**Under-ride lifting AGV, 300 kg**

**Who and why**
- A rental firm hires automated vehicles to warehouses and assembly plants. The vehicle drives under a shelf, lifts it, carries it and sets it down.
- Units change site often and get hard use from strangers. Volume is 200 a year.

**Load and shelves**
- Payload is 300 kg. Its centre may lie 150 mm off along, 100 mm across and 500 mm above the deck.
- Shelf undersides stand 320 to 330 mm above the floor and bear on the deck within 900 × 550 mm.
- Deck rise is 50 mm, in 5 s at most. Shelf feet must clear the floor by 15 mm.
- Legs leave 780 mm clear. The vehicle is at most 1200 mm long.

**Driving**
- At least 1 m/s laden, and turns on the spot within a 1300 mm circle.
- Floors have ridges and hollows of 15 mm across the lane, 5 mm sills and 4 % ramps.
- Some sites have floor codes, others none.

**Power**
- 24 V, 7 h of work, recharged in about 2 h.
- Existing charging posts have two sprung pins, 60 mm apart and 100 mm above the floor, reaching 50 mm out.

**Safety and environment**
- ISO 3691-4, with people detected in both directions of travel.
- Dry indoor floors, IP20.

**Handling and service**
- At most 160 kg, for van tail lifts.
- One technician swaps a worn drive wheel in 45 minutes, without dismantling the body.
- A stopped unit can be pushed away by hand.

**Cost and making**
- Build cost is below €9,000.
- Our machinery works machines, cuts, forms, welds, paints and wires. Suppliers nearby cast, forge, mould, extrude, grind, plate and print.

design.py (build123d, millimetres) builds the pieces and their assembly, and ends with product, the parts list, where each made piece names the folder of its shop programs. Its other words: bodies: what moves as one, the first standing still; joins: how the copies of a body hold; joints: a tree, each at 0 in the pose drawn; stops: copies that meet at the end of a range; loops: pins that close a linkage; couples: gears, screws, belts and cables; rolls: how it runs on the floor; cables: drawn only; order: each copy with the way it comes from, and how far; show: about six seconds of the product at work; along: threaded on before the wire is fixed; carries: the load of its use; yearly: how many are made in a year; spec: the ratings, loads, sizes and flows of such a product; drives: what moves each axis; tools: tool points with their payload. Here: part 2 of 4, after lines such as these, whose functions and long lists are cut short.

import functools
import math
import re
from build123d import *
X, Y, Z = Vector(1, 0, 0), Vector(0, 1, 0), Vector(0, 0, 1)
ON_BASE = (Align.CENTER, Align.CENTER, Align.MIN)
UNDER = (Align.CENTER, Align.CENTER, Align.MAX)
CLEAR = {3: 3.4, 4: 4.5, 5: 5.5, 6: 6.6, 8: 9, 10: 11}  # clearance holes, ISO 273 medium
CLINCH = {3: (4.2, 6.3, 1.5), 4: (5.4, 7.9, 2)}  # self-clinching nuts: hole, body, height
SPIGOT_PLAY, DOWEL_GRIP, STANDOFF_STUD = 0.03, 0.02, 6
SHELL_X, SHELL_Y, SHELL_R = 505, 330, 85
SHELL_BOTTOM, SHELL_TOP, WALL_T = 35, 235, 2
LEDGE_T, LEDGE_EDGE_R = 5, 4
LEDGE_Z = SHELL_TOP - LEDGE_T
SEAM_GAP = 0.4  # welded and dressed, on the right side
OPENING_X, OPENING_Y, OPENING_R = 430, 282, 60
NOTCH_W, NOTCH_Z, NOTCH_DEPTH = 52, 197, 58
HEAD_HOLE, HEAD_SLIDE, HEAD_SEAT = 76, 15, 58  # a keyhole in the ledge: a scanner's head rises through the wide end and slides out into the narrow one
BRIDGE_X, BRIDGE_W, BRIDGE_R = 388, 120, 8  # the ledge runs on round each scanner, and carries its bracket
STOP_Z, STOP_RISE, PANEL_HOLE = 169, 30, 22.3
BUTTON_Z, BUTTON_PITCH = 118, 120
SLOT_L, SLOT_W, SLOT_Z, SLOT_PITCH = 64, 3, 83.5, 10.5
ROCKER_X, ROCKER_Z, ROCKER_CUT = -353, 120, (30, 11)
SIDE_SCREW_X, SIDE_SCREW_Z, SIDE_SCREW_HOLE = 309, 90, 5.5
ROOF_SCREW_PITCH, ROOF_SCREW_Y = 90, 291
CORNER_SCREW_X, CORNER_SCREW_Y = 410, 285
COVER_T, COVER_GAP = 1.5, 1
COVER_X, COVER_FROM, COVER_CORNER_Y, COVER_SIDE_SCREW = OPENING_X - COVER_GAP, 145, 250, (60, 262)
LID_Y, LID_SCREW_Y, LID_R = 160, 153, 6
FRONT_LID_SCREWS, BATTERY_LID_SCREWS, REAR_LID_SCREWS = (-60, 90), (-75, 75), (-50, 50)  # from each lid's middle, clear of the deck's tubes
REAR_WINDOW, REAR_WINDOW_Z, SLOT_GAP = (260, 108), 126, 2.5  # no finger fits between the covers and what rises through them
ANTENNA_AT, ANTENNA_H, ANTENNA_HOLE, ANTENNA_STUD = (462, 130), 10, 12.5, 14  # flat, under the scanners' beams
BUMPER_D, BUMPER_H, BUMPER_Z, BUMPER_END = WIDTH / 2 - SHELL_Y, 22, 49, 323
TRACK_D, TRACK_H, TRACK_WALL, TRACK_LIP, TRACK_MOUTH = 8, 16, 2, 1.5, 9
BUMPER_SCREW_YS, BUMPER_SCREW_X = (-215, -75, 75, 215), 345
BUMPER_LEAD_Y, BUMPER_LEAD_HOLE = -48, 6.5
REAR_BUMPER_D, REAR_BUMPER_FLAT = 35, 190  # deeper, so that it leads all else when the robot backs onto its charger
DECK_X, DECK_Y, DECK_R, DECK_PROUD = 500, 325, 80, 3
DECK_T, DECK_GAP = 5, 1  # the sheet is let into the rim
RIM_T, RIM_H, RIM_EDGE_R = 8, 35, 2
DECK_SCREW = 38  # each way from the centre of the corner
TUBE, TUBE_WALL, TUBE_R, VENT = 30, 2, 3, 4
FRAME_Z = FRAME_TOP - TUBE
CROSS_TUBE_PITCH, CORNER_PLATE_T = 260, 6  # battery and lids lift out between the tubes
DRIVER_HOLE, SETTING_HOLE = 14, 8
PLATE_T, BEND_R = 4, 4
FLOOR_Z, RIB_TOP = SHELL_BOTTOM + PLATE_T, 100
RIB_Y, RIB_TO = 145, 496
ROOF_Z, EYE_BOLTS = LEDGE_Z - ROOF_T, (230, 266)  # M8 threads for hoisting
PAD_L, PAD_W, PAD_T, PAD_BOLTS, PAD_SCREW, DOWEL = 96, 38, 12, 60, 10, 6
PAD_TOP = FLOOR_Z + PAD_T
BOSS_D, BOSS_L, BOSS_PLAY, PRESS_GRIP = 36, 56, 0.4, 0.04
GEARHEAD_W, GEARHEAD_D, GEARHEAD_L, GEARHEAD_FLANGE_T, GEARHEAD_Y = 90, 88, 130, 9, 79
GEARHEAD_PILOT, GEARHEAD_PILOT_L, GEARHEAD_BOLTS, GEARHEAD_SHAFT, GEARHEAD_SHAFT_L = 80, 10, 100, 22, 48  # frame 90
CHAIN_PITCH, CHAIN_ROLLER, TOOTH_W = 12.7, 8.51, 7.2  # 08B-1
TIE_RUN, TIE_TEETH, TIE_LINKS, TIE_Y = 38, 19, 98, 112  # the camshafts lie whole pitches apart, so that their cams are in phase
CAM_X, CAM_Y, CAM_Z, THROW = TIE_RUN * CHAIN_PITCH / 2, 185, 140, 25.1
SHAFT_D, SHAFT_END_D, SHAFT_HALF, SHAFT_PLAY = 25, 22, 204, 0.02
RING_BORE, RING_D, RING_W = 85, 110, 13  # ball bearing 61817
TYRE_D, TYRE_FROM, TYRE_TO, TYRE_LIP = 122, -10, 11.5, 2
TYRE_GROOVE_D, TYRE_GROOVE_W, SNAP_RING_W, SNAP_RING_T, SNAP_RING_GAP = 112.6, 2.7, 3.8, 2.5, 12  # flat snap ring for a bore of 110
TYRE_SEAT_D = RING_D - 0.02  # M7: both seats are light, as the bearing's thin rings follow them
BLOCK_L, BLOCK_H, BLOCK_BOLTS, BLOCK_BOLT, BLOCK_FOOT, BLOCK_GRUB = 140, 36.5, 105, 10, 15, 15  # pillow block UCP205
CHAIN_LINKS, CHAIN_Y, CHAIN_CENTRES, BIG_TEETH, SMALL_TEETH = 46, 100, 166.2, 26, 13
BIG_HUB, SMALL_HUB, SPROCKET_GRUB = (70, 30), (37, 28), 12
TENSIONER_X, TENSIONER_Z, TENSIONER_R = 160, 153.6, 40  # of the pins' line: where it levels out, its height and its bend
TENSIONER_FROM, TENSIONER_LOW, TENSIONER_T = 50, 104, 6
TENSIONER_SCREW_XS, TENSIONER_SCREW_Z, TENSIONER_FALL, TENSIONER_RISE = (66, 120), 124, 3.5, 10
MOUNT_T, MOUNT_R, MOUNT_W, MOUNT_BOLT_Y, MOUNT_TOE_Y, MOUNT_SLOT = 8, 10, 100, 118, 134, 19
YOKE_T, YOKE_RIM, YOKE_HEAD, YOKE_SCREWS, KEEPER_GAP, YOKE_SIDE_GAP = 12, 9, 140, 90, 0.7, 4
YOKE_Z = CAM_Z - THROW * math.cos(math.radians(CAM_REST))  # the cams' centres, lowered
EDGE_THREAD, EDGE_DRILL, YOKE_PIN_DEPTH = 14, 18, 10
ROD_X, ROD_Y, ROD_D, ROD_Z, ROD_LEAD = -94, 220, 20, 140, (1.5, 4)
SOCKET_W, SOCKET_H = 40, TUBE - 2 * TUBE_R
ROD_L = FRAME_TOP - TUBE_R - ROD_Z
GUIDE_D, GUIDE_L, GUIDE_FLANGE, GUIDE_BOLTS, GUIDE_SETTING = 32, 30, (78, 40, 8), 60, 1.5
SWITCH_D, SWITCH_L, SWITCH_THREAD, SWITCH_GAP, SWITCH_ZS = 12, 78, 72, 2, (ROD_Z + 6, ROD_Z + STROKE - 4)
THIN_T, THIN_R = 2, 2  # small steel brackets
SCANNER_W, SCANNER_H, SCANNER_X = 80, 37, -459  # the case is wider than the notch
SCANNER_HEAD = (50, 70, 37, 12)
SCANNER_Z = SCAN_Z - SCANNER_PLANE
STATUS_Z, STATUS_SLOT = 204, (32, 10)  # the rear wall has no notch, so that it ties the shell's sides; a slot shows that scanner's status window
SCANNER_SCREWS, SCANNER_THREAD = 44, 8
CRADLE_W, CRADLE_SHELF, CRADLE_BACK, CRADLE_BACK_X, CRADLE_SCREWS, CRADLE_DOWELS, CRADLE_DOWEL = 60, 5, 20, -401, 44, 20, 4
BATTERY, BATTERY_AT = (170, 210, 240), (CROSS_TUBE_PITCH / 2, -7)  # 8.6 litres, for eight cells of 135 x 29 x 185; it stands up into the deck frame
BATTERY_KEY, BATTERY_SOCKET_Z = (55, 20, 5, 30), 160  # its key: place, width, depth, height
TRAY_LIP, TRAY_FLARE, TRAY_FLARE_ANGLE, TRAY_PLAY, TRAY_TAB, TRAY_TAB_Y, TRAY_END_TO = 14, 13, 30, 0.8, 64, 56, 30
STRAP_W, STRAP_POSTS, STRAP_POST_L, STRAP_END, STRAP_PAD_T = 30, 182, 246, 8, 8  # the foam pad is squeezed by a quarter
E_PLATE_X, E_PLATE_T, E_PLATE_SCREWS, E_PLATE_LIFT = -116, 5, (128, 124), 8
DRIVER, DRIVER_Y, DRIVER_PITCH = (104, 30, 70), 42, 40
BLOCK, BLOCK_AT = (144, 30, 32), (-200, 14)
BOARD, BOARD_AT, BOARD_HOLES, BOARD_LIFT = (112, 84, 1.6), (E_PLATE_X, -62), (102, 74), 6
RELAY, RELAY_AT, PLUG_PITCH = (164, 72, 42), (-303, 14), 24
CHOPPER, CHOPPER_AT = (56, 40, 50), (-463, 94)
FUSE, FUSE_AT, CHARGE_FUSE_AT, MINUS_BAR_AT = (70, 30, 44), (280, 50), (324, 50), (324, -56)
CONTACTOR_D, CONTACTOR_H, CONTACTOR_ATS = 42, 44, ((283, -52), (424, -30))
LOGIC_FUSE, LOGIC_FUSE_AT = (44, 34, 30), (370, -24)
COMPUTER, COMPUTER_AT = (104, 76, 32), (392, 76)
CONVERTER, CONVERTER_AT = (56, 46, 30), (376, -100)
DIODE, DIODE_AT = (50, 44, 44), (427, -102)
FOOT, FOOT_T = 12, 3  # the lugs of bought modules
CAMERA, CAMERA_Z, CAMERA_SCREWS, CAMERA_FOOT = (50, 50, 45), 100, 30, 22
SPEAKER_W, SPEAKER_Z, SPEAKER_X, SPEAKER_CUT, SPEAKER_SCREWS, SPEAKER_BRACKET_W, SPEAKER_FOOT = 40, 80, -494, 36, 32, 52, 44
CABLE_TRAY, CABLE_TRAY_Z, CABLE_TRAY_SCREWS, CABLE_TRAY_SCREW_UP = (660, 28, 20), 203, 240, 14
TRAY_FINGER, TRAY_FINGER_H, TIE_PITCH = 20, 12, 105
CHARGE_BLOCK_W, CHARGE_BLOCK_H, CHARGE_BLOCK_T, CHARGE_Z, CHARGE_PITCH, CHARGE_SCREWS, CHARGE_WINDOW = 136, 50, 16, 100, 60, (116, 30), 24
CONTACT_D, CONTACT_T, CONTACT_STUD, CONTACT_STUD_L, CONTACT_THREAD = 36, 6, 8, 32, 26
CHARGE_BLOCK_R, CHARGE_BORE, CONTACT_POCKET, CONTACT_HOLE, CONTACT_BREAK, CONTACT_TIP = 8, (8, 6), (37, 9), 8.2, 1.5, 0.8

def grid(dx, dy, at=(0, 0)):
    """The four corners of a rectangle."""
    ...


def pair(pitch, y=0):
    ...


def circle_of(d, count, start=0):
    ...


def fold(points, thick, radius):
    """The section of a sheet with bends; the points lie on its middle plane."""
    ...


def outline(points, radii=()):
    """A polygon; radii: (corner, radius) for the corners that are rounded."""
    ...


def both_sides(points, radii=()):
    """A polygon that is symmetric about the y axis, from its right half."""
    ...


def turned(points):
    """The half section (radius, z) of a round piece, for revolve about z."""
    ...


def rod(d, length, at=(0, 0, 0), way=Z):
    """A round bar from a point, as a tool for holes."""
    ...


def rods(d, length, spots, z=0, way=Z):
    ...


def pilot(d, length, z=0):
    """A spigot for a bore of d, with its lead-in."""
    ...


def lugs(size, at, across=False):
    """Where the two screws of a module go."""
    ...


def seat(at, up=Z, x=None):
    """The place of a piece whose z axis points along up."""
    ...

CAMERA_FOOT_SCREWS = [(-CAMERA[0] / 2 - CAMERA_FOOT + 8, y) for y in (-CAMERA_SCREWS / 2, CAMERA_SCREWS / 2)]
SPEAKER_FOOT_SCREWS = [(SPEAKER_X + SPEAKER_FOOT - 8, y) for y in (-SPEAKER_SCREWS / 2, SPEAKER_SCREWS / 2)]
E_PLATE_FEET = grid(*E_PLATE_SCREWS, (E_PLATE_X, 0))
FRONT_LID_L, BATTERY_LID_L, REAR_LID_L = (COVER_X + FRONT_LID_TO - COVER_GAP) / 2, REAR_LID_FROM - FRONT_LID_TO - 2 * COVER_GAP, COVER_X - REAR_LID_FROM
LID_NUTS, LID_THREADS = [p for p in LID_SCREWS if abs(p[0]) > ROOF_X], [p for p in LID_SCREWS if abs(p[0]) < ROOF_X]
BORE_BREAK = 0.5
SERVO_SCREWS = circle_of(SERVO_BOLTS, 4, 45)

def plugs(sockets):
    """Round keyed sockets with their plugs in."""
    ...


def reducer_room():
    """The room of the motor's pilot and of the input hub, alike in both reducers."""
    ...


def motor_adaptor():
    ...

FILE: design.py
def make_cam_tyre():
    """Pressed over the thin outer ring, M7, which lies between its shoulder and a snap ring; its flange keeps the yoke from slipping inward before the deck is on."""
    r, bore, c, w = TYRE_D / 2, TYRE_SEAT_D / 2, BORE_BREAK, RING_W / 2
    outside = [(bore - TYRE_LIP, TYRE_FROM), (r + TYRE_LIP, TYRE_FROM), (r + TYRE_LIP, TYRE_FROM + TYRE_LIP), (r, TYRE_FROM + TYRE_LIP), (r, TYRE_TO - c), (r - c, TYRE_TO)]
    with BuildPart() as tyre:
        revolve(turned([*outside, (bore + c, TYRE_TO), (bore, TYRE_TO - c), (bore, -w), (bore - TYRE_LIP, -w)]), Axis.Z)
        add(rod(TYRE_GROOVE_D, TYRE_GROOVE_W, Z * w), mode=Mode.SUBTRACT)
    return tyre.part


def make_tyre_snap_ring():
    """It has no lugs, so that it clears the inner ring's circlip."""
    with BuildPart() as ring:
        with BuildSketch():
            Circle(TYRE_GROOVE_D / 2)
            Circle(TYRE_GROOVE_D / 2 - SNAP_RING_W, mode=Mode.SUBTRACT)
            Rectangle(TYRE_GROOVE_D, SNAP_RING_GAP, align=(Align.MIN, Align.CENTER), mode=Mode.SUBTRACT)
        extrude(amount=SNAP_RING_T)
    return ring.part


def make_pillow_block():
    hub = 34.5
    with BuildPart() as housing:
        with BuildSketch():
            RectangleRounded(BLOCK_L, 38, 11)
            with Locations(*pair(BLOCK_BOLTS)):
                SlotOverall(18, 13, mode=Mode.SUBTRACT)
        extrude(amount=BLOCK_FOOT)
        with BuildSketch(Plane.XZ):
            with Locations((0, BLOCK_H)):
                Circle(hub)
            add(both_sides([(38, 8), (hub, BLOCK_H)]))
        extrude(amount=11, both=True)
        add(rod(6, hub + 6, (0, 0, BLOCK_H), X + Z))  # grease nipple
        add([rod(33.8, 40, (0, -20, BLOCK_H), Y), rod(42.1, 10.1, (0, -5.05, BLOCK_H), Y)], mode=Mode.SUBTRACT)
    return housing.part


def make_pillow_inner_ring():
    """Along z, the long end with the grub screw toward +z."""
    r = SHAFT_D / 2
    with BuildPart() as ring:
        revolve(turned([(r, -14.3), (16.85, -14.3), (16.85, -5), (21, -5), (21, 5), (16.85, 5), (16.85, 19.8), (r, 19.8)]), Axis.Z)
        add(rod(6, 20, (0, 0, BLOCK_GRUB), -X), mode=Mode.SUBTRACT)
    return ring.part


def pitch_radius(teeth):
    return CHAIN_PITCH / 2 / math.sin(math.pi / teeth)


@functools.cache
def chain_pins():
    """The drive chain's pins, clockwise from the top of the large sprocket; the small one lies along +x."""
    big, small = pitch_radius(BIG_TEETH), pitch_radius(SMALL_TEETH)
    lean = math.asin((big - small) / CHAIN_CENTRES)
    wrap = SMALL_TEETH * (0.5 - lean / math.pi)
    run = (CHAIN_LINKS - wrap - BIG_TEETH * (0.5 + lean / math.pi)) / 2
    top, along, far = Vector(math.sin(lean), math.cos(lean)), Vector(math.cos(lean), -math.sin(lean)), X * CHAIN_CENTRES
    step, flip = CHAIN_CENTRES * math.cos(lean) / run, lambda v: Vector(v.X, -v.Y)
    pins = []
    for s in range(CHAIN_LINKS):
        if s < run:
            pins.append(top * big + along * s * step)
        elif s < run + wrap:
            pins.append(far + (top * small).rotate(Axis.Z, -(s - run) * 360 / SMALL_TEETH))
        elif s < 2 * run + wrap:
            pins.append(far + flip(top * small - along * (s - run - wrap) * step))
        else:
            pins.append(flip(top * big).rotate(Axis.Z, -(s - 2 * run - wrap) * 360 / BIG_TEETH))
    return pins


TIE_R, TENSIONER_CENTRE = pitch_radius(TIE_TEETH), Vector(TENSIONER_X, TENSIONER_Z - CAM_Z - TENSIONER_R)


def tie_chain_pins():
    """The pins of the chain between the camshafts: along the taut upper run, round a sprocket, up onto a tensioner and level to the middle, and the same mirrored."""
    reach = X * CAM_X - TENSIONER_CENTRE
    climb = math.sqrt(reach.length**2 - (TIE_R + TENSIONER_R) ** 2)
    lean = math.degrees(math.atan2(TIE_R + TENSIONER_R, climb) - math.atan2(reach.Y, reach.X))
    top, wrap, bend = TIE_RUN // 2, TIE_TEETH * (0.5 + lean / 360), TENSIONER_R * math.radians(lean)
    step = (climb + bend + TENSIONER_X) / (TIE_LINKS / 2 - top - wrap)
    half = []
    for s in range(TIE_LINKS // 2 + 1):
        run = (s - top - wrap) * step
        if s < top:
            half.append(Vector(s * CHAIN_PITCH, TIE_R))
        elif run < 0:
            half.append(X * CAM_X + (Y * TIE_R).rotate(Axis.Z, (top - s) * 360 / TIE_TEETH))
        elif run < climb:
            half.append(X * CAM_X - Vector(run, TIE_R).rotate(Axis.Z, -lean))
        elif run < climb + bend:
            half.append(TENSIONER_CENTRE + (Y * TENSIONER_R).rotate(Axis.Z, lean * ((run - climb) / bend - 1)))
        else:
            half.append(TENSIONER_CENTRE + Vector(climb + bend - run, TENSIONER_R))
    return half + [Vector(-p.X, p.Y) for p in half[-2:0:-1]]


def make_chain_tensioner():
    """The rollers of the slack run ride on its back; the origin lies between the camshafts' axes. Turned round, it serves the other end."""
    r = TENSIONER_R - CHAIN_ROLLER / 2 - 0.05
    low, high, nose = TENSIONER_LOW - CAM_Z, TENSIONER_CENTRE.Y + r, TENSIONER_X + r
    corners = [(TENSIONER_FROM, low), (nose, low), (nose, high), (TENSIONER_FROM, high)]
    with BuildPart() as tensioner:
        with BuildSketch():
            add(outline(corners, list(zip(corners, (5, 5, r, 12)))))
            with Locations(*[(x, TENSIONER_SCREW_Z - CAM_Z + (TENSIONER_FALL - TENSIONER_RISE) / 2) for x in TENSIONER_SCREW_XS]):
                SlotCenterToCenter(TENSIONER_FALL + TENSIONER_RISE, CLEAR[6], rotation=90, mode=Mode.SUBTRACT)
        extrude(amount=TENSIONER_T)
    return tensioner.part


SPACER_L = RIB_Y - PLATE_T / 2 - TIE_Y - TENSIONER_T / 2


def make_tensioner_spacer():
    with BuildPart() as spacer:
        Cylinder(7.5, SPACER_L, align=ON_BASE)
        Hole(3.2)
    return spacer.part


def make_chain(pins):
    links = [Location((p + q) / 2, (0, 0, math.degrees(math.atan2((q - p).Y, (q - p).X)))) for p, q in zip(pins, pins[1:] + pins[:1])]
    with BuildPart() as chain:
        for places, z in ((links[::2], 3.9), (links[::2], -5.5), (links[1::2], 5.7), (links[1::2], -7.3)):
            with BuildSketch(Plane.XY.offset(z)):
                with Locations(*places):
                    SlotCenterToCenter(CHAIN_PITCH, 11.8)
            extrude(amount=1.6)
        add([rod(4.45, 17, p - Z * 8.5) for p in pins])
        add([rod(CHAIN_ROLLER, 7.8, p - Z * 3.9) for p in pins])
    return chain.part


def pin_angle(teeth, centre):
    """Where a pin of the drive chain lies on the sprocket about centre."""
    pin = min((p - centre for p in chain_pins()), key=lambda p: abs(p.length - pitch_radius(teeth)) + 0.001 * abs(p.Y))
    return math.degrees(math.atan2(pin.Y, pin.X))


def make_sprocket(teeth, hub, bore, key, gap_angle):
    """Finished bored; the hub points along +z and the keyway along -y."""
    r = pitch_radius(teeth)
    seat_r, tip = CHAIN_ROLLER / 2 + 0.1, r + 3
    with BuildPart() as sprocket:
        with BuildSketch(Plane.XY.offset(-TOOTH_W / 2)):
            Circle(tip)
            with PolarLocations(r, teeth, gap_angle):
                Circle(seat_r, mode=Mode.SUBTRACT)
                Polygon((-1.8, -3.9), (4, -6.4), (4, 6.4), (-1.8, 3.9), align=None, mode=Mode.SUBTRACT)
        extrude(amount=TOOTH_W)
        add(rod(*hub, (0, 0, -TOOTH_W / 2)))
        add([rod(bore, 2 * hub[1], (0, 0, -TOOTH_W)), rod(6, hub[0], (0, 0, SPROCKET_GRUB), -Y)], mode=Mode.SUBTRACT)
        Box(key[0], bore / 2 + key[1] - key[3] + 0.3, 2 * hub[1], align=(Align.CENTER, Align.MAX, Align.CENTER), mode=Mode.SUBTRACT)
    return sprocket.part


GEARHEAD_SCREWS = circle_of(GEARHEAD_BOLTS, 4, 45)


def make_lift_reducer_case():
    flange = GEARHEAD_L - GEARHEAD_FLANGE_T
    with BuildPart() as case:
        extrude(motor_adaptor(), 22)
        with BuildSketch(Plane.XY.offset(flange)):
            RectangleRounded(GEARHEAD_W, GEARHEAD_W, 5)
            with Locations(*GEARHEAD_SCREWS):
                Circle(CLEAR[6] / 2, mode=Mode.SUBTRACT)
        extrude(amount=GEARHEAD_FLANGE_T)
        add([rod(GEARHEAD_D, flange - 22, (0, 0, 22)), pilot(GEARHEAD_PILOT, GEARHEAD_PILOT_L, GEARHEAD_L)])
        revolve(reducer_room(), Axis.Z, mode=Mode.SUBTRACT)
        add([rod(50.1, 30.2, (0, 0, 49.9)), rod(35.1, GEARHEAD_L, (0, 0, 50)), *rods(5, 12, SERVO_SCREWS)], mode=Mode.SUBTRACT)
    return case.part


def make_lift_reducer_output():
    tip = GEARHEAD_L + GEARHEAD_SHAFT_L
    with BuildPart() as output:
        add([rod(50, 30, (0, 0, 50)), rod(35, GEARHEAD_L + GEARHEAD_PILOT_L + 2 - 50, (0, 0, 50)), pilot(GEARHEAD_SHAFT, tip - 50, 50)])
        with Locations((0, -GEARHEAD_SHAFT / 2, tip - 18)):
            Box(6, 5, 28)  # its key
    return output.part


MOUNT_AXIS = CAM_Z - PAD_TOP
MOUNT_SLOTS = pair(PAD_BOLTS, MOUNT_BOLT_Y - GEARHEAD_Y)


def make_motor_mount():
    """Its slots tension the chain, and two screws, tightened to 70 N m, hold it against the chain's pull. The origin lies on the pad, under the reducer's face."""
    t, high = MOUNT_T, MOUNT_AXIS + MOUNT_W / 2
    with BuildPart() as mount:
        extrude(Plane.YZ * fold([(MOUNT_TOE_Y - GEARHEAD_Y, t / 2), (t / 2, t / 2), (t / 2, high)], t, MOUNT_R), MOUNT_W / 2, both=True)
        fillet(mount.edges().filter_by(Axis.Y).group_by(Axis.Z)[-1], 12)
        fillet(mount.edges().filter_by(Axis.Z).group_by(Axis.Y)[-1], 5)
        with BuildSketch():
            with Locations(*MOUNT_SLOTS):
                SlotOverall(MOUNT_SLOT, CLEAR[PAD_SCREW])
        extrude(amount=t, mode=Mode.SUBTRACT)
        add(rod(GEARHEAD_PILOT, t, (0, 0, MOUNT_AXIS), Y), mode=Mode.SUBTRACT)
        add([rod(6, t, (x, 0, MOUNT_AXIS + z), Y) for x, z in GEARHEAD_SCREWS], mode=Mode.SUBTRACT)
    return mount.part


YOKE_TOP = FRAME_Z - YOKE_Z
YOKE_CLAMPS = pair(YOKE_SCREWS, TYRE_D / 2 + 20)


def yoke_window(grow=0):
    with BuildSketch(mode=Mode.PRIVATE) as window:
        with Locations((0, -KEEPER_GAP / 2)):
            SlotOverall(2 * (THROW + YOKE_SIDE_GAP + grow) + TYRE_D, TYRE_D + KEEPER_GAP + 2 * grow)
    return window.sketch


def make_yoke(stock=0):
    """A leg of the deck. The cam's tyre rolls in its window, whose lower bar keeps the deck from tipping off; what passes the cover is a plain, closed blade."""
    with BuildPart() as yoke:
        with BuildSketch():
            Rectangle(YOKE_HEAD, YOKE_TOP + stock, align=(Align.CENTER, Align.MIN))
            add(yoke_window(YOKE_RIM))
            add(yoke_window(-stock), mode=Mode.SUBTRACT)
            with Locations(*YOKE_CLAMPS):
                Circle(CLEAR[6] / 2, mode=Mode.SUBTRACT)  # it is milled on these, and no finger fits them
        extrude(amount=YOKE_T)
        if not stock:
            add([rod(6, EDGE_DRILL, (x, y, YOKE_T / 2), -Y) for x, y in pair(YOKE_SCREWS, YOKE_TOP)], mode=Mode.SUBTRACT)
            add(rod(DOWEL - DOWEL_GRIP, YOKE_PIN_DEPTH, (0, YOKE_TOP, YOKE_T / 2), -Y), mode=Mode.SUBTRACT)
    return yoke.part


def make_locating_pin():
    r = DOWEL / 2
    with BuildPart() as pin:
        revolve(turned([(0, -YOKE_PIN_DEPTH), (r - 0.5, -YOKE_PIN_DEPTH), (r, 1 - YOKE_PIN_DEPTH), (r, 4), (0.5, 12), (0, 12)]), Axis.Z)
    return pin.part


def make_guide_rod():
    """Both ends have a lead-in: the upper one is pressed into its socket."""
    r, (taper, lead) = ROD_D / 2, ROD_LEAD
    with BuildPart() as bar:
        revolve(turned([(0, 0), (r - taper, 0), (r, lead), (r, ROD_L - lead), (r - taper, ROD_L), (0, ROD_L)]), Axis.Z)
    return bar.part


def make_guide_bush():
    """It floats on its screws until the deck's rod has found it."""
    long, wide, thick = GUIDE_FLANGE
    with BuildPart() as bush:
        with BuildSketch():
            SlotOverall(long, wide)
            with Locations(*pair(GUIDE_BOLTS)):
                Circle(3 + GUIDE_SETTING, mode=Mode.SUBTRACT)
        extrude(amount=thick)
        add(rod(GUIDE_D, GUIDE_L, way=-Z))
        with Locations((0, 0, thick)):
            CounterSinkHole(ROD_D / 2 + 0.075, ROD_D / 2 + 1, counter_sink_angle=90)
    return bush.part


def make_lift_switch():
    """Looks at the side of the left guide rod, which passes it by."""
    with BuildPart() as switch:
        add([rod(SWITCH_D, SWITCH_THREAD), rod(9, SWITCH_L)])
    return switch.part


# ---------------------------------------------------------------- deck

LONG_TUBE_HOLES = [side * CAM_X + x for side in (-1, 1) for x, _ in pair(YOKE_SCREWS)]
CROSS_TUBE_L, OUTRIGGER_L = 2 * CAM_Y - TUBE, DECK_Y - CAM_Y - TUBE / 2


def tube_section():
    with BuildSketch(mode=Mode.PRIVATE) as section:
        RectangleRounded(TUBE, TUBE, TUBE_R)
        RectangleRounded(TUBE - 2 * TUBE_WALL, TUBE - 2 * TUBE_WALL, TUBE_R - TUBE_WALL, mode=Mode.SUBTRACT)
    return Plane.YZ * section.sketch


def make_long_tube():
    """The yokes' pins find its lower wall, and screws pass down through the wide holes."""
    spots = [(x, 0) for x in LONG_TUBE_HOLES]
    with BuildPart() as tube:
        extrude(tube_section(), DECK_X, both=True)
        add(rods(DRIVER_HOLE, TUBE, spots) + rods(SETTING_HOLE, TUBE, spots, 0, -Z) + rods(CLEAR[6], TUBE, pair(2 * CAM_X), 0, -Z), mode=Mode.SUBTRACT)
    return tube.part


def make_guide_socket():
    """Welded to the side of a long tube over its whole height."""
    with BuildPart() as block:
        Box(SOCKET_W, SOCKET_W, SOCKET_H, align=ON_BASE)
        with Locations(Rot(180, 0, 0)):
            CounterSinkHole((ROD_D - PRESS_GRIP) / 2, ROD_D / 2 + BORE_BREAK, counter_sink_angle=90)
    return block.part


def make_short_tube(length):
    with BuildPart() as tube:
        extrude(tube_section(), length / 2, both=True)
        add(rod(VENT, TUBE, way=-Z), mode=Mode.SUBTRACT)  # vent for welding
    return tube.part


def make_cross_tube():
    return make_short_tube(CROSS_TUBE_L)


def make_outrigger():
    return make_short_tube(OUTRIGGER_L)


def make_deck_rim():
    with BuildPart() as rim:
        with BuildSketch():
            RectangleRounded(2 * (DECK_X + RIM_T), 2 * (DECK_Y + RIM_T), DECK_R + RIM_T)
            RectangleRounded(2 * DECK_X, 2 * DECK_Y, DECK_R, mode=Mode.SUBTRACT)
        extrude(amount=RIM_H / 2, both=True)
        fillet(rim.edges().group_by(Axis.Z)[0] + rim.edges().group_by(Axis.Z)[-1], RIM_EDGE_R)
        with Locations((0, DECK_Y, 0)):
            Box(SEAM_GAP, 4 * RIM_T, 2 * RIM_H, mode=Mode.SUBTRACT)
    return rim.part


def make_corner_plate():
    """Fills a corner of the rim and takes a deck screw."""
    with BuildPart() as plate:
        with BuildSketch():
            Circle(DECK_R)
            add(outline([(0, DECK_R / 2), (DECK_R / 2, 0), (DECK_R + 1, 0), (DECK_R + 1, DECK_R + 1), (0, DECK_R + 1)]), mode=Mode.INTERSECT)
            with Locations((DECK_SCREW, DECK_SCREW)):
                Circle(3, mode=Mode.SUBTRACT)
        extrude(amount=CORNER_PLATE_T)
    return plate.part


DECK_SCREWS = grid(2 * (DECK_X - DECK_R + DECK_SCREW), 2 * (DECK_Y - DECK_R + DECK_SCREW))


def make_deck_sheet():
    with BuildPart() as sheet:
        with BuildSketch():
            RectangleRounded(2 * (DECK_X - DECK_GAP), 2 * (DECK_Y - DECK_GAP), DECK_R - DECK_GAP)
            with Locations(*DECK_SCREWS):
                Circle(CLEAR[6] / 2, mode=Mode.SUBTRACT)
        extrude(amount=DECK_T)
    return sheet.part


# ---------------------------------------------------------------- shell and bumpers


def half_turn(v, k):
    """A point or direction of the first of two like units, for unit k."""
    v = Vector(v)
    return Vector(-v.X, -v.Y, v.Z) if k else v


BUMPER_SCREWS = [*((Vector(SHELL_X, y, BUMPER_Z), X) for y in BUMPER_SCREW_YS), *((Vector(BUMPER_SCREW_X, side * SHELL_Y, BUMPER_Z), Y * side) for side in (-1, 1))]
BUMPER_LEAD = Vector(SHELL_X, BUMPER_LEAD_Y, BUMPER_Z)
SIDE_SCREWS = [(Vector(x, y, SIDE_SCREW_Z), Y * math.copysign(1, y)) for x, y in grid(2 * SIDE_SCREW_X, 2 * SHELL_Y)]
CLINCHES = [(half_turn(at, k), half_turn(out, k)) for k in (0, 1) for at, out in BUMPER_SCREWS]
BUTTONS = [Vector(-SHELL_X, k * BUTTON_PITCH, BUTTON_Z) for k in (1, 0, -1)]
FRONT_STOP = Vector(-SHELL_X, 0, STOP_Z)


def make_shell_wall():
    """One strip, rolled at the corners and closed by a weld."""
    holes = [(PANEL_HOLE, at, -X) for at in [FRONT_STOP, *BUTTONS]]  # 22 mm panel holes, IEC 60947-5-1
    holes += [(SIDE_SCREW_HOLE, at, out) for at, out in SIDE_SCREWS] + [(CLINCH[4][0], at, out) for at, out in CLINCHES]
    holes += [(BUMPER_LEAD_HOLE, half_turn(BUMPER_LEAD, k), half_turn(X, k)) for k in (0, 1)]
    with BuildPart() as wall:
        with BuildSketch(Plane.XY.offset(SHELL_BOTTOM)):
            RectangleRounded(2 * SHELL_X, 2 * SHELL_Y, SHELL_R)
            RectangleRounded(2 * (SHELL_X - WALL_T), 2 * (SHELL_Y - WALL_T), SHELL_R - WALL_T, mode=Mode.SUBTRACT)
            with Locations((0, SHELL_Y)):
                Rectangle(SEAM_GAP, 4 * WALL_T, mode=Mode.SUBTRACT)
        extrude(amount=LEDGE_Z - SHELL_BOTTOM)
        with Locations((-SHELL_X, 0, NOTCH_Z)):
            Box(4 * WALL_T, NOTCH_W, LEDGE_Z - NOTCH_Z, align=ON_BASE, mode=Mode.SUBTRACT)
        with BuildSketch(Plane.YZ.offset(-SHELL_X)):
            with Locations((0, SLOT_Z)):
                with GridLocations(0, SLOT_PITCH, 1, 3):
                    SlotOverall(SLOT_L, SLOT_W)
        extrude(amount=WALL_T, mode=Mode.SUBTRACT)
        with BuildSketch(Plane.YZ.offset(SHELL_X)):
            with Locations((0, REAR_WINDOW_Z)):
                RectangleRounded(*REAR_WINDOW, 10)
            with Locations((0, STATUS_Z)):
                RectangleRounded(*STATUS_SLOT, 3)
        extrude(amount=-WALL_T, mode=Mode.SUBTRACT)
        with Locations((ROCKER_X, -SHELL_Y, ROCKER_Z)):
            Box(ROCKER_CUT[0], 4 * WALL_T, ROCKER_CUT[1], mode=Mode.SUBTRACT)
        add([rod(d, WALL_T, at, -out) for d, at, out in holes], mode=Mode.SUBTRACT)
    return wall.part


LEDGE_SCREWS = [*((k * ROOF_SCREW_PITCH, side * ROOF_SCREW_Y) for side in (-1, 1) for k in (-1, 0, 1)), *grid(2 * CORNER_SCREW_X, 2 * CORNER_SCREW_Y)]
CRADLE_FIXINGS, CRADLE_PINS = grid(-2 * CRADLE_BACK_X, CRADLE_SCREWS), grid(-2 * CRADLE_BACK_X, CRADLE_DOWELS)
CRADLE_PIN_HOLE = CRADLE_DOWEL + 0.05
SINK_D = 9  # countersink for ISO 10642 M4


def make_shell_ledge():
    with BuildPart() as ledge:
        with BuildSketch():
            RectangleRounded(2 * SHELL_X, 2 * SHELL_Y, SHELL_R)
        extrude(amount=LEDGE_T)
        fillet(ledge.edges().group_by(Axis.Z)[-1], LEDGE_EDGE_R)
        with BuildSketch() as opening:
            RectangleRounded(2 * OPENING_X, 2 * OPENING_Y, OPENING_R)
            with Locations(*pair(2 * OPENING_X)):
                RectangleRounded(2 * (OPENING_X - BRIDGE_X), BRIDGE_W, BRIDGE_R, mode=Mode.SUBTRACT)
            fillet([opening.vertices().sort_by_distance(root)[0] for root in grid(2 * OPENING_X, BRIDGE_W)], LID_R + COVER_GAP)
            with Locations((-SHELL_X, 0)):
                Rectangle(2 * NOTCH_DEPTH, NOTCH_W)
            with Locations(*pair(2 * SCANNER_X)):
                RectangleRounded(HEAD_SEAT, NOTCH_W, BRIDGE_R)
            with Locations(*pair(2 * (SCANNER_X + HEAD_SLIDE))):
                Circle(HEAD_HOLE / 2)
            with Locations(ANTENNA_AT):
                Circle(ANTENNA_HOLE / 2)
            with Locations(*CRADLE_PINS):
                Circle(CRADLE_PIN_HOLE / 2)
        extrude(amount=LEDGE_T, mode=Mode.SUBTRACT)
        with Locations(*[(*p, LEDGE_T) for p in LEDGE_SCREWS + CRADLE_FIXINGS]):
            CounterSinkHole(CLEAR[4] / 2, SINK_D / 2, counter_sink_angle=90)
    return ledge.part


COVER_SCREWS = pair(2 * CORNER_SCREW_X, COVER_CORNER_Y) + pair(2 * COVER_SIDE_SCREW[0], COVER_SIDE_SCREW[1])


def make_top_cover():
    """One at each side of the lids; turned over, it serves the other hand. Its slots hold the yokes upright until the deck is on."""
    edge = [(COVER_X, COVER_FROM), (COVER_X, OPENING_Y - COVER_GAP)]
    with BuildPart() as cover:
        with BuildSketch():
            add(both_sides(edge, [(edge[0], 3), (edge[1], OPENING_R - COVER_GAP)]))
            with Locations(*pair(2 * CAM_X, CAM_Y)):
                RectangleRounded(YOKE_HEAD + 2 * SLOT_GAP, YOKE_T + 2 * SLOT_GAP, 2, mode=Mode.SUBTRACT)
            with Locations((ROD_X, ROD_Y)):
                SlotOverall(*(size + 2 * SLOT_GAP for size in GUIDE_FLANGE[:2]), mode=Mode.SUBTRACT)
            with Locations(*pair(*EYE_BOLTS)):
                Circle(CLEAR[8] / 2, mode=Mode.SUBTRACT)
            with Locations(*COVER_SCREWS, *LID_THREADS):
                Circle(CLEAR[4] / 2, mode=Mode.SUBTRACT)
            with Locations(*LID_NUTS):
                Circle(CLINCH[4][0] / 2, mode=Mode.SUBTRACT)
        extrude(amount=COVER_T)
    return cover.part


def lid_plate(length, screws, end=0):
    """Each lid is unscrewed and lifted out through the deck frame; end: the one, -1 or 1 along x, that fits round a bridge of the ledge."""
    with BuildSketch(mode=Mode.PRIVATE) as plate:
        RectangleRounded(length, 2 * LID_Y, LID_R)
        if end:
            edge, wide = end * length / 2, BRIDGE_W + 2 * COVER_GAP
            with Locations((edge, 0)):
                RectangleRounded(2 * (OPENING_X - BRIDGE_X), wide, BRIDGE_R + COVER_GAP, mode=Mode.SUBTRACT)
            fillet([plate.vertices().sort_by_distance((edge, y))[0] for y, _ in pair(wide)], LID_R)
        with Locations(*[(x, side * LID_SCREW_Y) for x in screws for side in (-1, 1)]):
            Circle(CLEAR[4] / 2, mode=Mode.SUBTRACT)
    return plate.sketch


def make_motor_lid():
    """Over lift motor and safety controller."""
    with BuildPart() as lid:
        extrude(lid_plate(FRONT_LID_L, FRONT_LID_SCREWS, -1), COVER_T)
    return lid.part

def make_service_lid():
    """Over drivers and boards."""
    with BuildPart() as lid:
        extrude(lid_plate(FRONT_LID_L, FRONT_LID_SCREWS), COVER_T)
    return lid.part


def make_battery_lid():
    """The battery and its strap's posts stand up through it."""
    with BuildPart() as lid:
        with BuildSketch():
            add(lid_plate(BATTERY_LID_L, BATTERY_LID_SCREWS))
            with Locations((0, BATTERY_AT[1])):
                RectangleRounded(BATTERY[0] + 2 * SLOT_GAP, BATTERY[1] + 2 * SLOT_GAP, LID_R, mode=Mode.SUBTRACT)
                SlotCenterToCenter(STRAP_POSTS, 2 * LID_R, mode=Mode.SUBTRACT)
        extrude(amount=COVER_T)
    return lid.part


def make_fuse_lid():
    """Over fuses, contactors and computer."""
    with BuildPart() as lid:
        extrude(lid_plate(REAR_LID_L, REAR_LID_SCREWS, 1), COVER_T)
    return lid.part


def track_section():
    """The bumper rail's section: (depth from the wall, height)."""
    h, lip = TRACK_H / 2, TRACK_D - TRACK_LIP
    top = [(0, h), (TRACK_D, h), (TRACK_D, TRACK_MOUTH / 2), (lip, TRACK_MOUTH / 2), (lip, h - TRACK_WALL), (TRACK_WALL, h - TRACK_WALL)]
    return [*top, *((d, -z) for d, z in top[::-1])]


def round_the_end(section):
    """A section laid along the shell, from one side round the end to the other."""
    with BuildPart(mode=Mode.PRIVATE) as bar:
        with BuildLine():
            FilletPolyline((BUMPER_END, SHELL_Y), (SHELL_X, SHELL_Y), (SHELL_X, -SHELL_Y), (BUMPER_END, -SHELL_Y), radius=SHELL_R)
        with BuildSketch(Plane(origin=(BUMPER_END, SHELL_Y, 0), x_dir=Y, z_dir=X)):
            add(section)
        sweep()
    return bar.part


def make_bumper_rail():
    level = Z * BUMPER_Z
    with BuildPart() as rail:
        add(round_the_end(outline(track_section())))
        add([rod(CLEAR[4], TRACK_WALL, at - level, out) for at, out in BUMPER_SCREWS], mode=Mode.SUBTRACT)
        add(rod(BUMPER_LEAD_HOLE, TRACK_WALL, BUMPER_LEAD - level, X), mode=Mode.SUBTRACT)
    return rail.part


def make_bumper_strip():
    """A safety edge: its foot clips behind the rail's lips, and the contact lies in its chamber."""
    h, lip, foot = BUMPER_H / 2, TRACK_D - TRACK_LIP, TRACK_MOUTH / 2
    top = [(4.5, foot - 0.5), (lip, foot + 0.8), (lip, foot), (TRACK_D, foot), (TRACK_D, TRACK_H / 2), (0, TRACK_H / 2), (0, h), (BUMPER_D, h)]
    section = outline([*top, *((d, -z) for d, z in top[::-1])], [((BUMPER_D, h), 2), ((BUMPER_D, -h), 2)])
    with BuildPart() as strip:
        add(round_the_end(section))
        add(rod(6, 9, BUMPER_LEAD - Z * BUMPER_Z + X * 5, -X))  # the lead's sleeve
    return strip.part


def make_rear_bumper_strip():
    """The same edge, moulded deeper across the back."""
    face, root, corner = SHELL_X + REAR_BUMPER_D, SHELL_X + BUMPER_D - 4, SHELL_Y - SHELL_R + 10
    nose = [(face, -REAR_BUMPER_FLAT), (face, REAR_BUMPER_FLAT)]
    with BuildPart(mode=Mode.PRIVATE) as swell:
        extrude(outline([(root, -corner), *nose, (root, corner)], [(p, 60) for p in nose]), BUMPER_H / 2, both=True)
        fillet(swell.edges().filter_by(Plane.XY).filter_by(lambda e: e.center().X > root + 1), 2)
    with BuildPart() as strip:
        add([make_bumper_strip(), swell.part])
    return strip.part


CRADLE_HOLES = grid(SCANNER_SCREWS, SCANNER_SCREWS)
CRADLE_H = LEDGE_Z - SCANNER_Z
CRADLE_THREAD, CRADLE_DRILL, CRADLE_PIN_DEPTH = 10, 13, 8


def make_scanner_bracket():
    """Hangs under the ledge on two dowels; sunk screws clear lift reducer and rear panel. The origin lies under the scanner's middle."""
    back, front = CRADLE_BACK_X - SCANNER_X, -CRADLE_W / 2
    a, b = back - CRADLE_BACK / 2, back + CRADLE_BACK / 2
    with BuildPart() as bracket:
        extrude(Plane.XZ * outline([(front, -CRADLE_SHELF), (b, -CRADLE_SHELF), (b, CRADLE_H), (a, CRADLE_H), (a, 0), (front, 0)]), CRADLE_W / 2, both=True)
        with Locations(*[seat((*p, -CRADLE_SHELF), -Z) for p in CRADLE_HOLES]):
            CounterSinkHole(CLEAR[4] / 2, SINK_D / 2, CRADLE_SHELF, counter_sink_angle=90)
        add(rods(4, CRADLE_DRILL, [(back, y) for y, _ in pair(CRADLE_SCREWS)], CRADLE_H, -Z), mode=Mode.SUBTRACT)
        add(rods(CRADLE_DOWEL - DOWEL_GRIP, CRADLE_PIN_DEPTH, [(back, y) for y, _ in pair(CRADLE_DOWELS)], CRADLE_H, -Z), mode=Mode.SUBTRACT)
    return bracket.part


SCANNER_SOCKETS = {name: (Vector(20, side * SCANNER_W / 2, 18), Y * side, 15) for name, side in (("data", 1), ("field", -1))}  # M12: D-coded with 4 pins, A-coded with 12


def make_scanner():
    foot, top, high, cap = SCANNER_HEAD
    with BuildPart() as scanner:
        Box(SCANNER_W, SCANNER_W, SCANNER_H, align=ON_BASE)
        fillet(scanner.edges().filter_by(Axis.Z), 6)
        with Locations((0, 0, SCANNER_H)):
            Cone(foot / 2, top / 2, high, align=ON_BASE)
        with Locations((0, 0, SCANNER_H + high)):
            Cylinder(top / 2, cap, align=ON_BASE)
        fillet(scanner.edges().sort_by(Axis.Z)[-1], 2)
        with Locations((-SCANNER_W / 2, 5, STATUS_Z - SCANNER_Z)):
            Box(2, 20, 7, mode=Mode.SUBTRACT)  # status window
        add(plugs(SCANNER_SOCKETS))
        add(rods(4, SCANNER_THREAD, CRADLE_HOLES), mode=Mode.SUBTRACT)
    return scanner.part


BARREL_D, STOP_DEPTH, BUTTON_DEPTH = 22, 34, 30


def make_stop_body():
    with BuildPart() as body:
        revolve(turned([(0, -STOP_DEPTH), (10, -STOP_DEPTH), (10, -14), (BARREL_D / 2, -14), (BARREL_D / 2, 0), (14.5, 0), (14.5, 9), (13.5, 10), (0, 10)]), Axis.Z)
    return body.part


def make_stop_head():
    top = STOP_RISE
    section = [(0, 10), (14, 10), (14, top - 10), (20, top - 6), (20, top), (15.5, top), (15, top - 0.8), (0, top - 0.8)]
    with BuildPart() as head:
        revolve(Plane.XZ * outline(section, [(section[2], 3), (section[3], 1.5), (section[4], 2)]), Axis.Z)
    return head.part


def make_button_body():
    with BuildPart() as body:
        revolve(turned([(0, -BUTTON_DEPTH), (9, -BUTTON_DEPTH), (9, -16), (BARREL_D / 2, -16), (BARREL_D / 2, 0), (12.5, 0), (12.5, 1), (11.3, 2), (9.5, 2), (9.5, 0.8), (10, 0.8), (10, 0), (7, 0), (7, 2), (0, 2)]), Axis.Z)
    return body.part


def make_button_lens():
    with BuildPart() as lens:
        revolve(turned([(7, 0), (10, 0), (10, 0.8), (9.5, 0.8), (9.5, 2), (7, 2)]), Axis.Z)
    return lens.part


KEY_SWITCH_DEPTH, CHARGE_SOCKET_DEPTH = 30, 24


def make_release_switch():
    """Drawn without its key."""
    with BuildPart() as switch:
        revolve(turned([(0, -KEY_SWITCH_DEPTH), (10, -KEY_SWITCH_DEPTH), (10, -14), (BARREL_D / 2, -14), (BARREL_D / 2, 0), (14.5, 0), (14.5, 7), (13, 9), (0, 9)]), Axis.Z)
        with Locations((0, 0, 9)):
            Box(2.5, 9, 8, align=UNDER, mode=Mode.SUBTRACT)
    return switch.part


def make_charge_socket():
    """The charger's plug bridges its two pairs of pilot contacts. Drawn with its cap on."""
    with BuildPart() as socket:
        revolve(turned([(0, -CHARGE_SOCKET_DEPTH), (10, -CHARGE_SOCKET_DEPTH), (10, -14), (BARREL_D / 2, -14), (BARREL_D / 2, 0), (15, 0), (15, 3), (12, 3), (12, 5), (14, 5), (14, 14), (13, 15), (0, 15)]), Axis.Z)
    return socket.part


ROCKER_DEPTH = 22


def make_rocker_body():
    with BuildPart() as body:
        Box(34, 14, 1.5, align=ON_BASE)
        Box(ROCKER_CUT[0] - 0.2, ROCKER_CUT[1] - 0.2, ROCKER_DEPTH, align=UNDER)
        barb = ROCKER_CUT[0] / 2
        extrude(Plane.XZ * both_sides([(barb + 0.5, -WALL_T), (barb - 0.2, -WALL_T - 7)]), 3, both=True)
        with Locations((0, 0, -4)):
            Box(26, 8, 6, align=ON_BASE, mode=Mode.SUBTRACT)
    return body.part


def make_rocker():
    with BuildPart() as rocker:
        extrude(Plane.XZ * outline([(-12.8, -4), (12.8, -4), (12.8, 2.5), (0, 0.8), (-12.8, 0.8)]), 3.8, both=True)
    return rocker.part


def make_antenna():
    with BuildPart() as antenna:
        Cylinder(22, ANTENNA_H, align=ON_BASE)
        fillet(antenna.edges().sort_by(Axis.Z)[-1], 6)
        add(rod(12, ANTENNA_STUD, way=-Z))
    return antenna.part


def make_charging_block():
    """Insulates both contacts from the rear panel. They lie sunk in it, where only the sprung pins of the charger reach them."""
    with BuildPart() as block:
        with BuildSketch():
            RectangleRounded(CHARGE_BLOCK_W, CHARGE_BLOCK_H, CHARGE_BLOCK_R)
        extrude(amount=CHARGE_BLOCK_T)
        with Locations(*[(*p, CHARGE_BLOCK_T) for p in pair(CHARGE_PITCH)]):
            CounterBoreHole(CONTACT_HOLE / 2, CONTACT_POCKET[0] / 2, CONTACT_POCKET[1])
        with Locations(*[(*p, CHARGE_BLOCK_T) for p in grid(*CHARGE_SCREWS)]):
            CounterBoreHole(CLEAR[4] / 2, CHARGE_BORE[0] / 2, CHARGE_BORE[1])
    return block.part


def make_charging_contact():
    """A silvered button on an M8 stud."""
    r, stud = CONTACT_D / 2, CONTACT_STUD / 2
    with BuildPart() as contact:
        revolve(turned([(0, -CONTACT_STUD_L), (stud - CONTACT_TIP, -CONTACT_STUD_L), (stud, CONTACT_TIP - CONTACT_STUD_L), (stud, 0), (r, 0), (r, CONTACT_T - CONTACT_BREAK), (r - CONTACT_BREAK, CONTACT_T), (0, CONTACT_T)]), Axis.Z)
    return contact.part


# ---------------------------------------------------------------- electrics


def on_top(size, spots):
    return {name: (Vector(x, y, size[2]), Z, d) for name, (x, y, d) in spots.items()}


def in_rows(*rows):
    """Sockets of 10 mm, a finger's width apart."""
    return {name: ((j - (len(row) - 1) / 2) * PLUG_PITCH, (k - (len(rows) - 1) / 2) * PLUG_PITCH, 10) for k, row in enumerate(rows) for j, name in enumerate(row)}


DRIVER_SOCKETS = on_top(DRIVER, {"supply": (-42, 0, 16), "motor": (-20, 0, 16), "encoder": (0, 0, 13), "torque off": (20, 8, 10), "speed": (20, -8, 10), "bus in": (42, -8, 10), "bus out": (42, 8, 10)})
BLOCK_SOCKETS = on_top(BLOCK, {name: (x, y, 13) for name, (x, y, _) in in_rows(["plus", "minus", "left", "lift", "right", "chopper"]).items()})
RELAY_SOCKETS = on_top(RELAY, in_rows(
    ["left brake", "left speed", "left drive", "lift drive", "right drive", "right speed", "right brake"],
    ["release", "supply", "pilot", "board", "rear scanner", "rear stop", "rear bumper"],
    ["front scanner", "front stop", "reset", "front bumper", "lift brake"],
))
CHOPPER_SOCKETS = on_top(CHOPPER, {"bus": (0, 0, 13)})
CONVERTER_SOCKETS = on_top(CONVERTER, in_rows(["board", "relay"], ["in"]))
COMPUTER_SOCKETS = on_top(COMPUTER, in_rows(["rear scanner", "antenna", "speaker"], ["board", "camera", "front scanner"]))
CAMERA_SOCKETS = on_top(CAMERA, {"data": (0, 0, 13)})
BATTERY_SOCKETS = {name: (Vector(end * BATTERY[0] / 2, y, BATTERY_SOCKET_Z), X * end, d) for name, end, y, d in (
    ("switch", -1, -30, 12), ("bus", -1, 30, 12), ("plus", 1, 80, 18), ("wake", 1, 52, 12), ("precharge", 1, 24, 12), ("coil", 1, -26, 12), ("release", 1, -48, 12), ("minus", 1, -72, 18),
)}
STUD_D, STUD_H = 12, 12
FUSE_STUDS = {"in": Vector(FUSE[0] / 2 - 12, 0, FUSE[2]), "out": Vector(12 - FUSE[0] / 2, 0, FUSE[2])}
DIODE_STUDS = {"contacts": Vector(13, 3, DIODE[2]), "socket": Vector(-13, -12, DIODE[2]), "out": Vector(-13, 12, DIODE[2])}
LOGIC_FUSE_SOCKETS = on_top(LOGIC_FUSE, {"logic in": (-15, 9, 8), "minus": (0, 9, 8), "release in": (15, 9, 8), "logic out": (-12, -9, 9), "release out": (12, -9, 9)})
CONTACTOR_STUDS = {"in": Vector(0, 12, CONTACTOR_H), "out": Vector(0, -12, CONTACTOR_H)}
CONTACTOR_SOCKETS = {"coil": (Vector(-13, 0, CONTACTOR_H), Z, 9)}
# The board's plugs: name: (x, y, pins). Those with the same number of pins have the same pin-out
BOARD_PLUGS = {
    "supply": (-38, -34, 2), "computer": (-19, -34, 6), "relay": (1, -34, 4), "bus": (20, -34, 6), "charge": (38, -34, 5),
    "start": (-30, 34, 4), "halt": (-6, 34, 4), "down": (16, 34, 3), "up": (36, 34, 3),
}


def make_module(size, sockets, ribs=0):
    """A bought module in a case with a lug at each end."""
    long, wide, high = size
    with BuildPart() as module:
        Box(long, wide, high, align=ON_BASE)
        fillet(module.edges().filter_by(Axis.Z), 3)
        with BuildSketch():
            RectangleRounded(long + 2 * FOOT, 20, 3)
            with Locations(*pair(long + FOOT)):
                Circle(CLEAR[4] / 2, mode=Mode.SUBTRACT)
        extrude(amount=FOOT_T)
        if ribs:  # cooling ribs
            with Locations(*[(x, side * wide / 2, high / 2) for x in (k * 8 - (ribs - 1) * 4 for k in range(ribs)) for side in (-1, 1)]):
                Box(4, 6, high - 16, mode=Mode.SUBTRACT)
        if sockets:
            add(plugs(sockets))
    return module.part


def make_stud_module(size, studs, ribs=0):
    with BuildPart() as module:
        add(make_module(size, {}, ribs))
        add([rod(STUD_D, STUD_H, at) for at in studs.values()])
    return module.part


def make_contactor():
    with BuildPart() as contactor:
        Cylinder(CONTACTOR_D / 2, CONTACTOR_H, align=ON_BASE)
        with BuildSketch():
            SlotCenterToCenter(CONTACTOR_D + FOOT, 14)
            with Locations(*pair(CONTACTOR_D + FOOT)):
                Circle(CLEAR[4] / 2, mode=Mode.SUBTRACT)
        extrude(amount=FOOT_T)
        add([*(rod(STUD_D, STUD_H, at) for at in CONTACTOR_STUDS.values()), *plugs(CONTACTOR_SOCKETS)])
    return contactor.part


def make_battery():
    """Its poles are touch-proof sockets, under the lid."""
    with BuildPart() as battery:
        Box(*BATTERY, align=ON_BASE)
        fillet(battery.edges().filter_by(Axis.Z), 4)
        fillet(battery.edges().group_by(Axis.Z)[0] + battery.edges().group_by(Axis.Z)[-1], 3)
        add(plugs(BATTERY_SOCKETS))
        with Locations((BATTERY_KEY[0], BATTERY[1] / 2, 3)):  # turned round, the battery lands with this key on a lip of the tray
            Box(BATTERY_KEY[1], 2 * BATTERY_KEY[2], BATTERY_KEY[3], align=ON_BASE)
        with BuildSketch(Plane.XY.offset(BATTERY[2])):  # two handles, folded flat
            with Locations((-10, 74), (-10, -74)):
                RectangleRounded(84, 36, 10)
                RectangleRounded(72, 24, 4, mode=Mode.SUBTRACT)
        extrude(amount=5)
    return battery.part


def make_battery_tray():
    """Flared lips on all four sides lead the battery in; the strap's posts stand on its tongues."""
    t, flare = THIN_T, Vector(0, TRAY_FLARE).rotate(Axis.Z, -TRAY_FLARE_ANGLE)
    halves = ([(w, t / 2), (w, TRAY_LIP), (w + flare.X, TRAY_LIP + flare.Y)] for w in ((size + t) / 2 + TRAY_PLAY for size in BATTERY[:2]))
    across, along = (fold([*((-a, b) for a, b in half[::-1]), *half], t, THIN_R) for half in halves)
    with BuildPart() as tray:
        Box(BATTERY[0] - 6 * t, BATTERY[1] - 6 * t, t, align=ON_BASE)
        extrude(Plane.YZ.offset(TRAY_END_TO) * along, TRAY_END_TO + BATTERY[0] / 2 - 3 * t, dir=-X)
        for y in (-TRAY_TAB_Y, TRAY_TAB_Y):
            extrude(Plane.XZ.offset(y) * across, TRAY_TAB / 2, both=True)
        with BuildSketch():
            RectangleRounded(STRAP_POSTS + 2 * STRAP_END, STRAP_W, 3)
        extrude(amount=t)
        add(rods(CLEAR[4], t, pair(STRAP_POSTS)), mode=Mode.SUBTRACT)
    return tray.part


def make_battery_strap():
    with BuildPart() as strap:
        with BuildSketch():
            RectangleRounded(STRAP_POSTS + 2 * STRAP_END, STRAP_W, 3)
            with Locations(*pair(STRAP_POSTS)):
                Circle(CLEAR[4] / 2, mode=Mode.SUBTRACT)
        extrude(amount=PLATE_T)
    return strap.part


def make_strap_pad():
    with BuildPart() as pad:
        with BuildSketch():
            RectangleRounded(BATTERY[0] - 12, STRAP_W - 2, 3)
        extrude(amount=STRAP_PAD_T)
    return pad.part


DRIVER_ATS = [(E_PLATE_X, DRIVER_Y + k * DRIVER_PITCH) for k in (1, 0, -1)]
MODULE_SCREWS = [*(p for at in DRIVER_ATS for p in lugs(DRIVER, at)), *lugs(BLOCK, BLOCK_AT, True)]
BOARD_FEET = grid(*BOARD_HOLES, BOARD_AT)
E_PLATE_THREADS = [*((4, *p) for p in MODULE_SCREWS), *((3, *p) for p in BOARD_FEET)]


def make_electronics_plate():
    """Lifts out between the front camshaft and the wheel motors; a corner is cut away under the drive chain."""
    front, back, right, left = BLOCK_AT[0] - BLOCK[1] / 2, E_PLATE_X + E_PLATE_SCREWS[0] / 2 + 7, DRIVER_ATS[0][1] + 19, BOARD_AT[1] - BOARD[1] / 2 - 1
    step = (BOARD_AT[0] - BOARD[0] / 2 - 4, BLOCK_AT[1] - BLOCK[0] / 2 - FOOT - 2)
    corners = [(back, left), (back, right), (front, right), (front, step[1]), step, (step[0], left)]
    with BuildPart() as plate:
        with BuildSketch():
            add(outline(corners, [(p, 4) for p in corners]))
            with Locations(*E_PLATE_FEET):
                Circle(CLEAR[4] / 2, mode=Mode.SUBTRACT)
        extrude(amount=E_PLATE_T)
        add([rod(m, E_PLATE_T, (x, y, 0)) for m, x, y in E_PLATE_THREADS], mode=Mode.SUBTRACT)
    return plate.part


def make_io_board():
    with BuildPart() as board:
        with BuildSketch():
            Rectangle(*BOARD[:2])
            with Locations(*grid(*BOARD_HOLES)):
                Circle(1.6, mode=Mode.SUBTRACT)
        extrude(amount=BOARD[2])
    return board.part


def make_cable_tray():
    """Its wall is screwed to a long rib, and cables leave between its fingers. The right one also keeps them off the long chain."""
    long, wide, high = CABLE_TRAY
    t, wall = COVER_T, [(-COVER_T / 2, COVER_T / 2), (-COVER_T / 2, high)]
    with BuildPart() as tray:
        extrude(Plane.YZ * fold([(2 * t + THIN_R - wide, t / 2), *wall], t, THIN_R), long / 2, both=True)
        finger = fold([(t / 2 - wide, TRAY_FINGER_H), (t / 2 - wide, t / 2), (-wide / 2, t / 2)], t, THIN_R)
        for k in range(-3, 4):
            extrude(Plane.YZ.offset(k * TIE_PITCH) * finger, TRAY_FINGER / 2, both=True)
        with BuildSketch():
            with Locations((0, -wide / 2)):
                with GridLocations(TIE_PITCH, 9, 6, 2):
                    SlotOverall(8, 3)  # for cable ties
        extrude(amount=t, mode=Mode.SUBTRACT)
        add([rod(CLEAR[4], t, (x, 0, z), -Y) for x, z in pair(CABLE_TRAY_SCREWS, CABLE_TRAY_SCREW_UP)], mode=Mode.SUBTRACT)
    return tray.part


CAMERA_FIXINGS = [Vector(-CAMERA[0] / 2, y, CAMERA_Z + CAMERA[2] / 2) for y, _ in pair(CAMERA_SCREWS)]


def make_camera_bracket():
    """The origin lies on the base plate, under the camera."""
    t, x = THIN_T, -CAMERA[0] / 2
    with BuildPart() as bracket:
        extrude(Plane.XZ * fold([(x - CAMERA_FOOT, t / 2), (x - t / 2, t / 2), (x - t / 2, CAMERA_Z + CAMERA[2] - 10 - FLOOR_Z)], t, THIN_R), CAMERA[1] / 2, both=True)
        add(rods(CLEAR[4], t, CAMERA_FOOT_SCREWS) + [rod(CLEAR[4], t, at - Z * FLOOR_Z, -X) for at in CAMERA_FIXINGS], mode=Mode.SUBTRACT)
    return bracket.part


def make_camera():
    with BuildPart() as camera:
        Box(*CAMERA, align=ON_BASE)
        fillet(camera.edges().filter_by(Axis.Z), 4)
        add([rod(40, 4, way=-Z), rod(18, 12, way=-Z), *plugs(CAMERA_SOCKETS)])  # ring light and lens
        add([rod(4, 8, at - Z * CAMERA_Z, X) for at in CAMERA_FIXINGS], mode=Mode.SUBTRACT)
    return camera.part


SPEAKER_FIXINGS = grid(SPEAKER_SCREWS, SPEAKER_SCREWS, (0, SPEAKER_Z - FLOOR_Z))


def make_speaker_bracket():
    """The origin lies on the base plate, under the speaker's flange."""
    t, level = THIN_T, SPEAKER_Z - FLOOR_Z
    with BuildPart() as bracket:
        extrude(Plane.XZ * fold([(SPEAKER_FOOT, t / 2), (t / 2, t / 2), (t / 2, level + SPEAKER_W / 2 + 2)], t, THIN_R), SPEAKER_BRACKET_W / 2, both=True)
        add(rods(CLEAR[4], t, [(x - SPEAKER_X, y) for x, y in SPEAKER_FOOT_SCREWS]), mode=Mode.SUBTRACT)
        add([rod(SPEAKER_CUT, t, (0, 0, level), X), *(rod(CLINCH[3][0], t, (0, y, z), X) for y, z in SPEAKER_FIXINGS)], mode=Mode.SUBTRACT)
    return bracket.part


SPEAKER_DEPTH = 18


def make_speaker():
    with BuildPart() as speaker:
        with BuildSketch():
            RectangleRounded(SPEAKER_W, SPEAKER_W, 4)
            with Locations(*grid(SPEAKER_SCREWS, SPEAKER_SCREWS)):
                Circle(CLEAR[3] / 2, mode=Mode.SUBTRACT)
        extrude(amount=2)
        revolve(turned([(0, 0), (17.5, 0), (17.5, -3), (11, -10), (14, -10), (14, -SPEAKER_DEPTH), (0, -SPEAKER_DEPTH)]), Axis.Z)
        revolve(turned([(0, 2), (16, 2), (6, -5), (0, -3)]), Axis.Z, mode=Mode.SUBTRACT)
    return speaker.part


# ---------------------------------------------------------------- fasteners

SOCKET_HEAD = {3: (5.5, 2.5), 4: (7, 3), 5: (8.5, 4), 6: (10, 5), 8: (13, 6), 10: (16, 8)}  # ISO 4762: head, key
WASHER, WASHER_T = {6: 12, 8: 16, 10: 20}, {6: 1.6, 8: 1.6, 10: 2}  # captive washers, ISO 10673
BUTTON_HEAD = {3: (5.7, 1.65, 2), 4: (7.6, 2.2, 2.5), 6: (10.5, 3.3, 4)}  # ISO 7380: head, height, key


def hexagon(across, z=0):
    with BuildSketch(mode=Mode.PRIVATE) as shape:
        RegularPolygon(across / 2, 6, major_radius=False)
    return Plane.XY.offset(z) * shape.sketch


def shank(d, length):
    return [(0, -length), (0.4 * d, -length), (d / 2, 0.1 * d - length)]


@functools.cache
def make_socket_screw(d, length):
    head, key = SOCKET_HEAD[d]
    with BuildPart() as screw:
        revolve(turned([*shank(d, length), (d / 2, 0), (head / 2, 0), (head / 2, 0.9 * d), (head / 2 - 0.1 * d, d), (0, d)]), Axis.Z)
        extrude(hexagon(key, d), -0.55 * d, mode=Mode.SUBTRACT)
    return screw.part


@functools.cache
def make_washer_screw(d, length):
    """A socket screw with a captive washer, which bears on z = 0."""
    with BuildPart() as screw:
        with Locations((0, 0, WASHER_T[d])):
            add(make_socket_screw(d, length))
        add(rod(WASHER[d], WASHER_T[d]))
    return screw.part


@functools.cache
def make_button_screw(d, length):
    head, high, key = BUTTON_HEAD[d]
    with BuildPart() as screw:
        with BuildSketch(Plane.XZ):
            with BuildLine():
                Polyline((0.7 * key, high), (0, high), *shank(d, length), (d / 2, 0), (head / 2, 0), (head / 2, 0.15 * high))
                RadiusArc((0.7 * key, high), (head / 2, 0.15 * high), 0.6 * head)
            make_face()
        revolve(axis=Axis.Z)
        extrude(hexagon(key, high), -0.6 * high, mode=Mode.SUBTRACT)
    return screw.part


@functools.cache
def make_sunk_screw(d, length):
    head = 2.24 * d
    with BuildPart() as screw:
        revolve(turned([*shank(d, length), (d / 2, (d - head) / 2), (head / 2, 0), (0, 0)]), Axis.Z)
        extrude(hexagon(2.5), -0.45 * d, mode=Mode.SUBTRACT)
    return screw.part
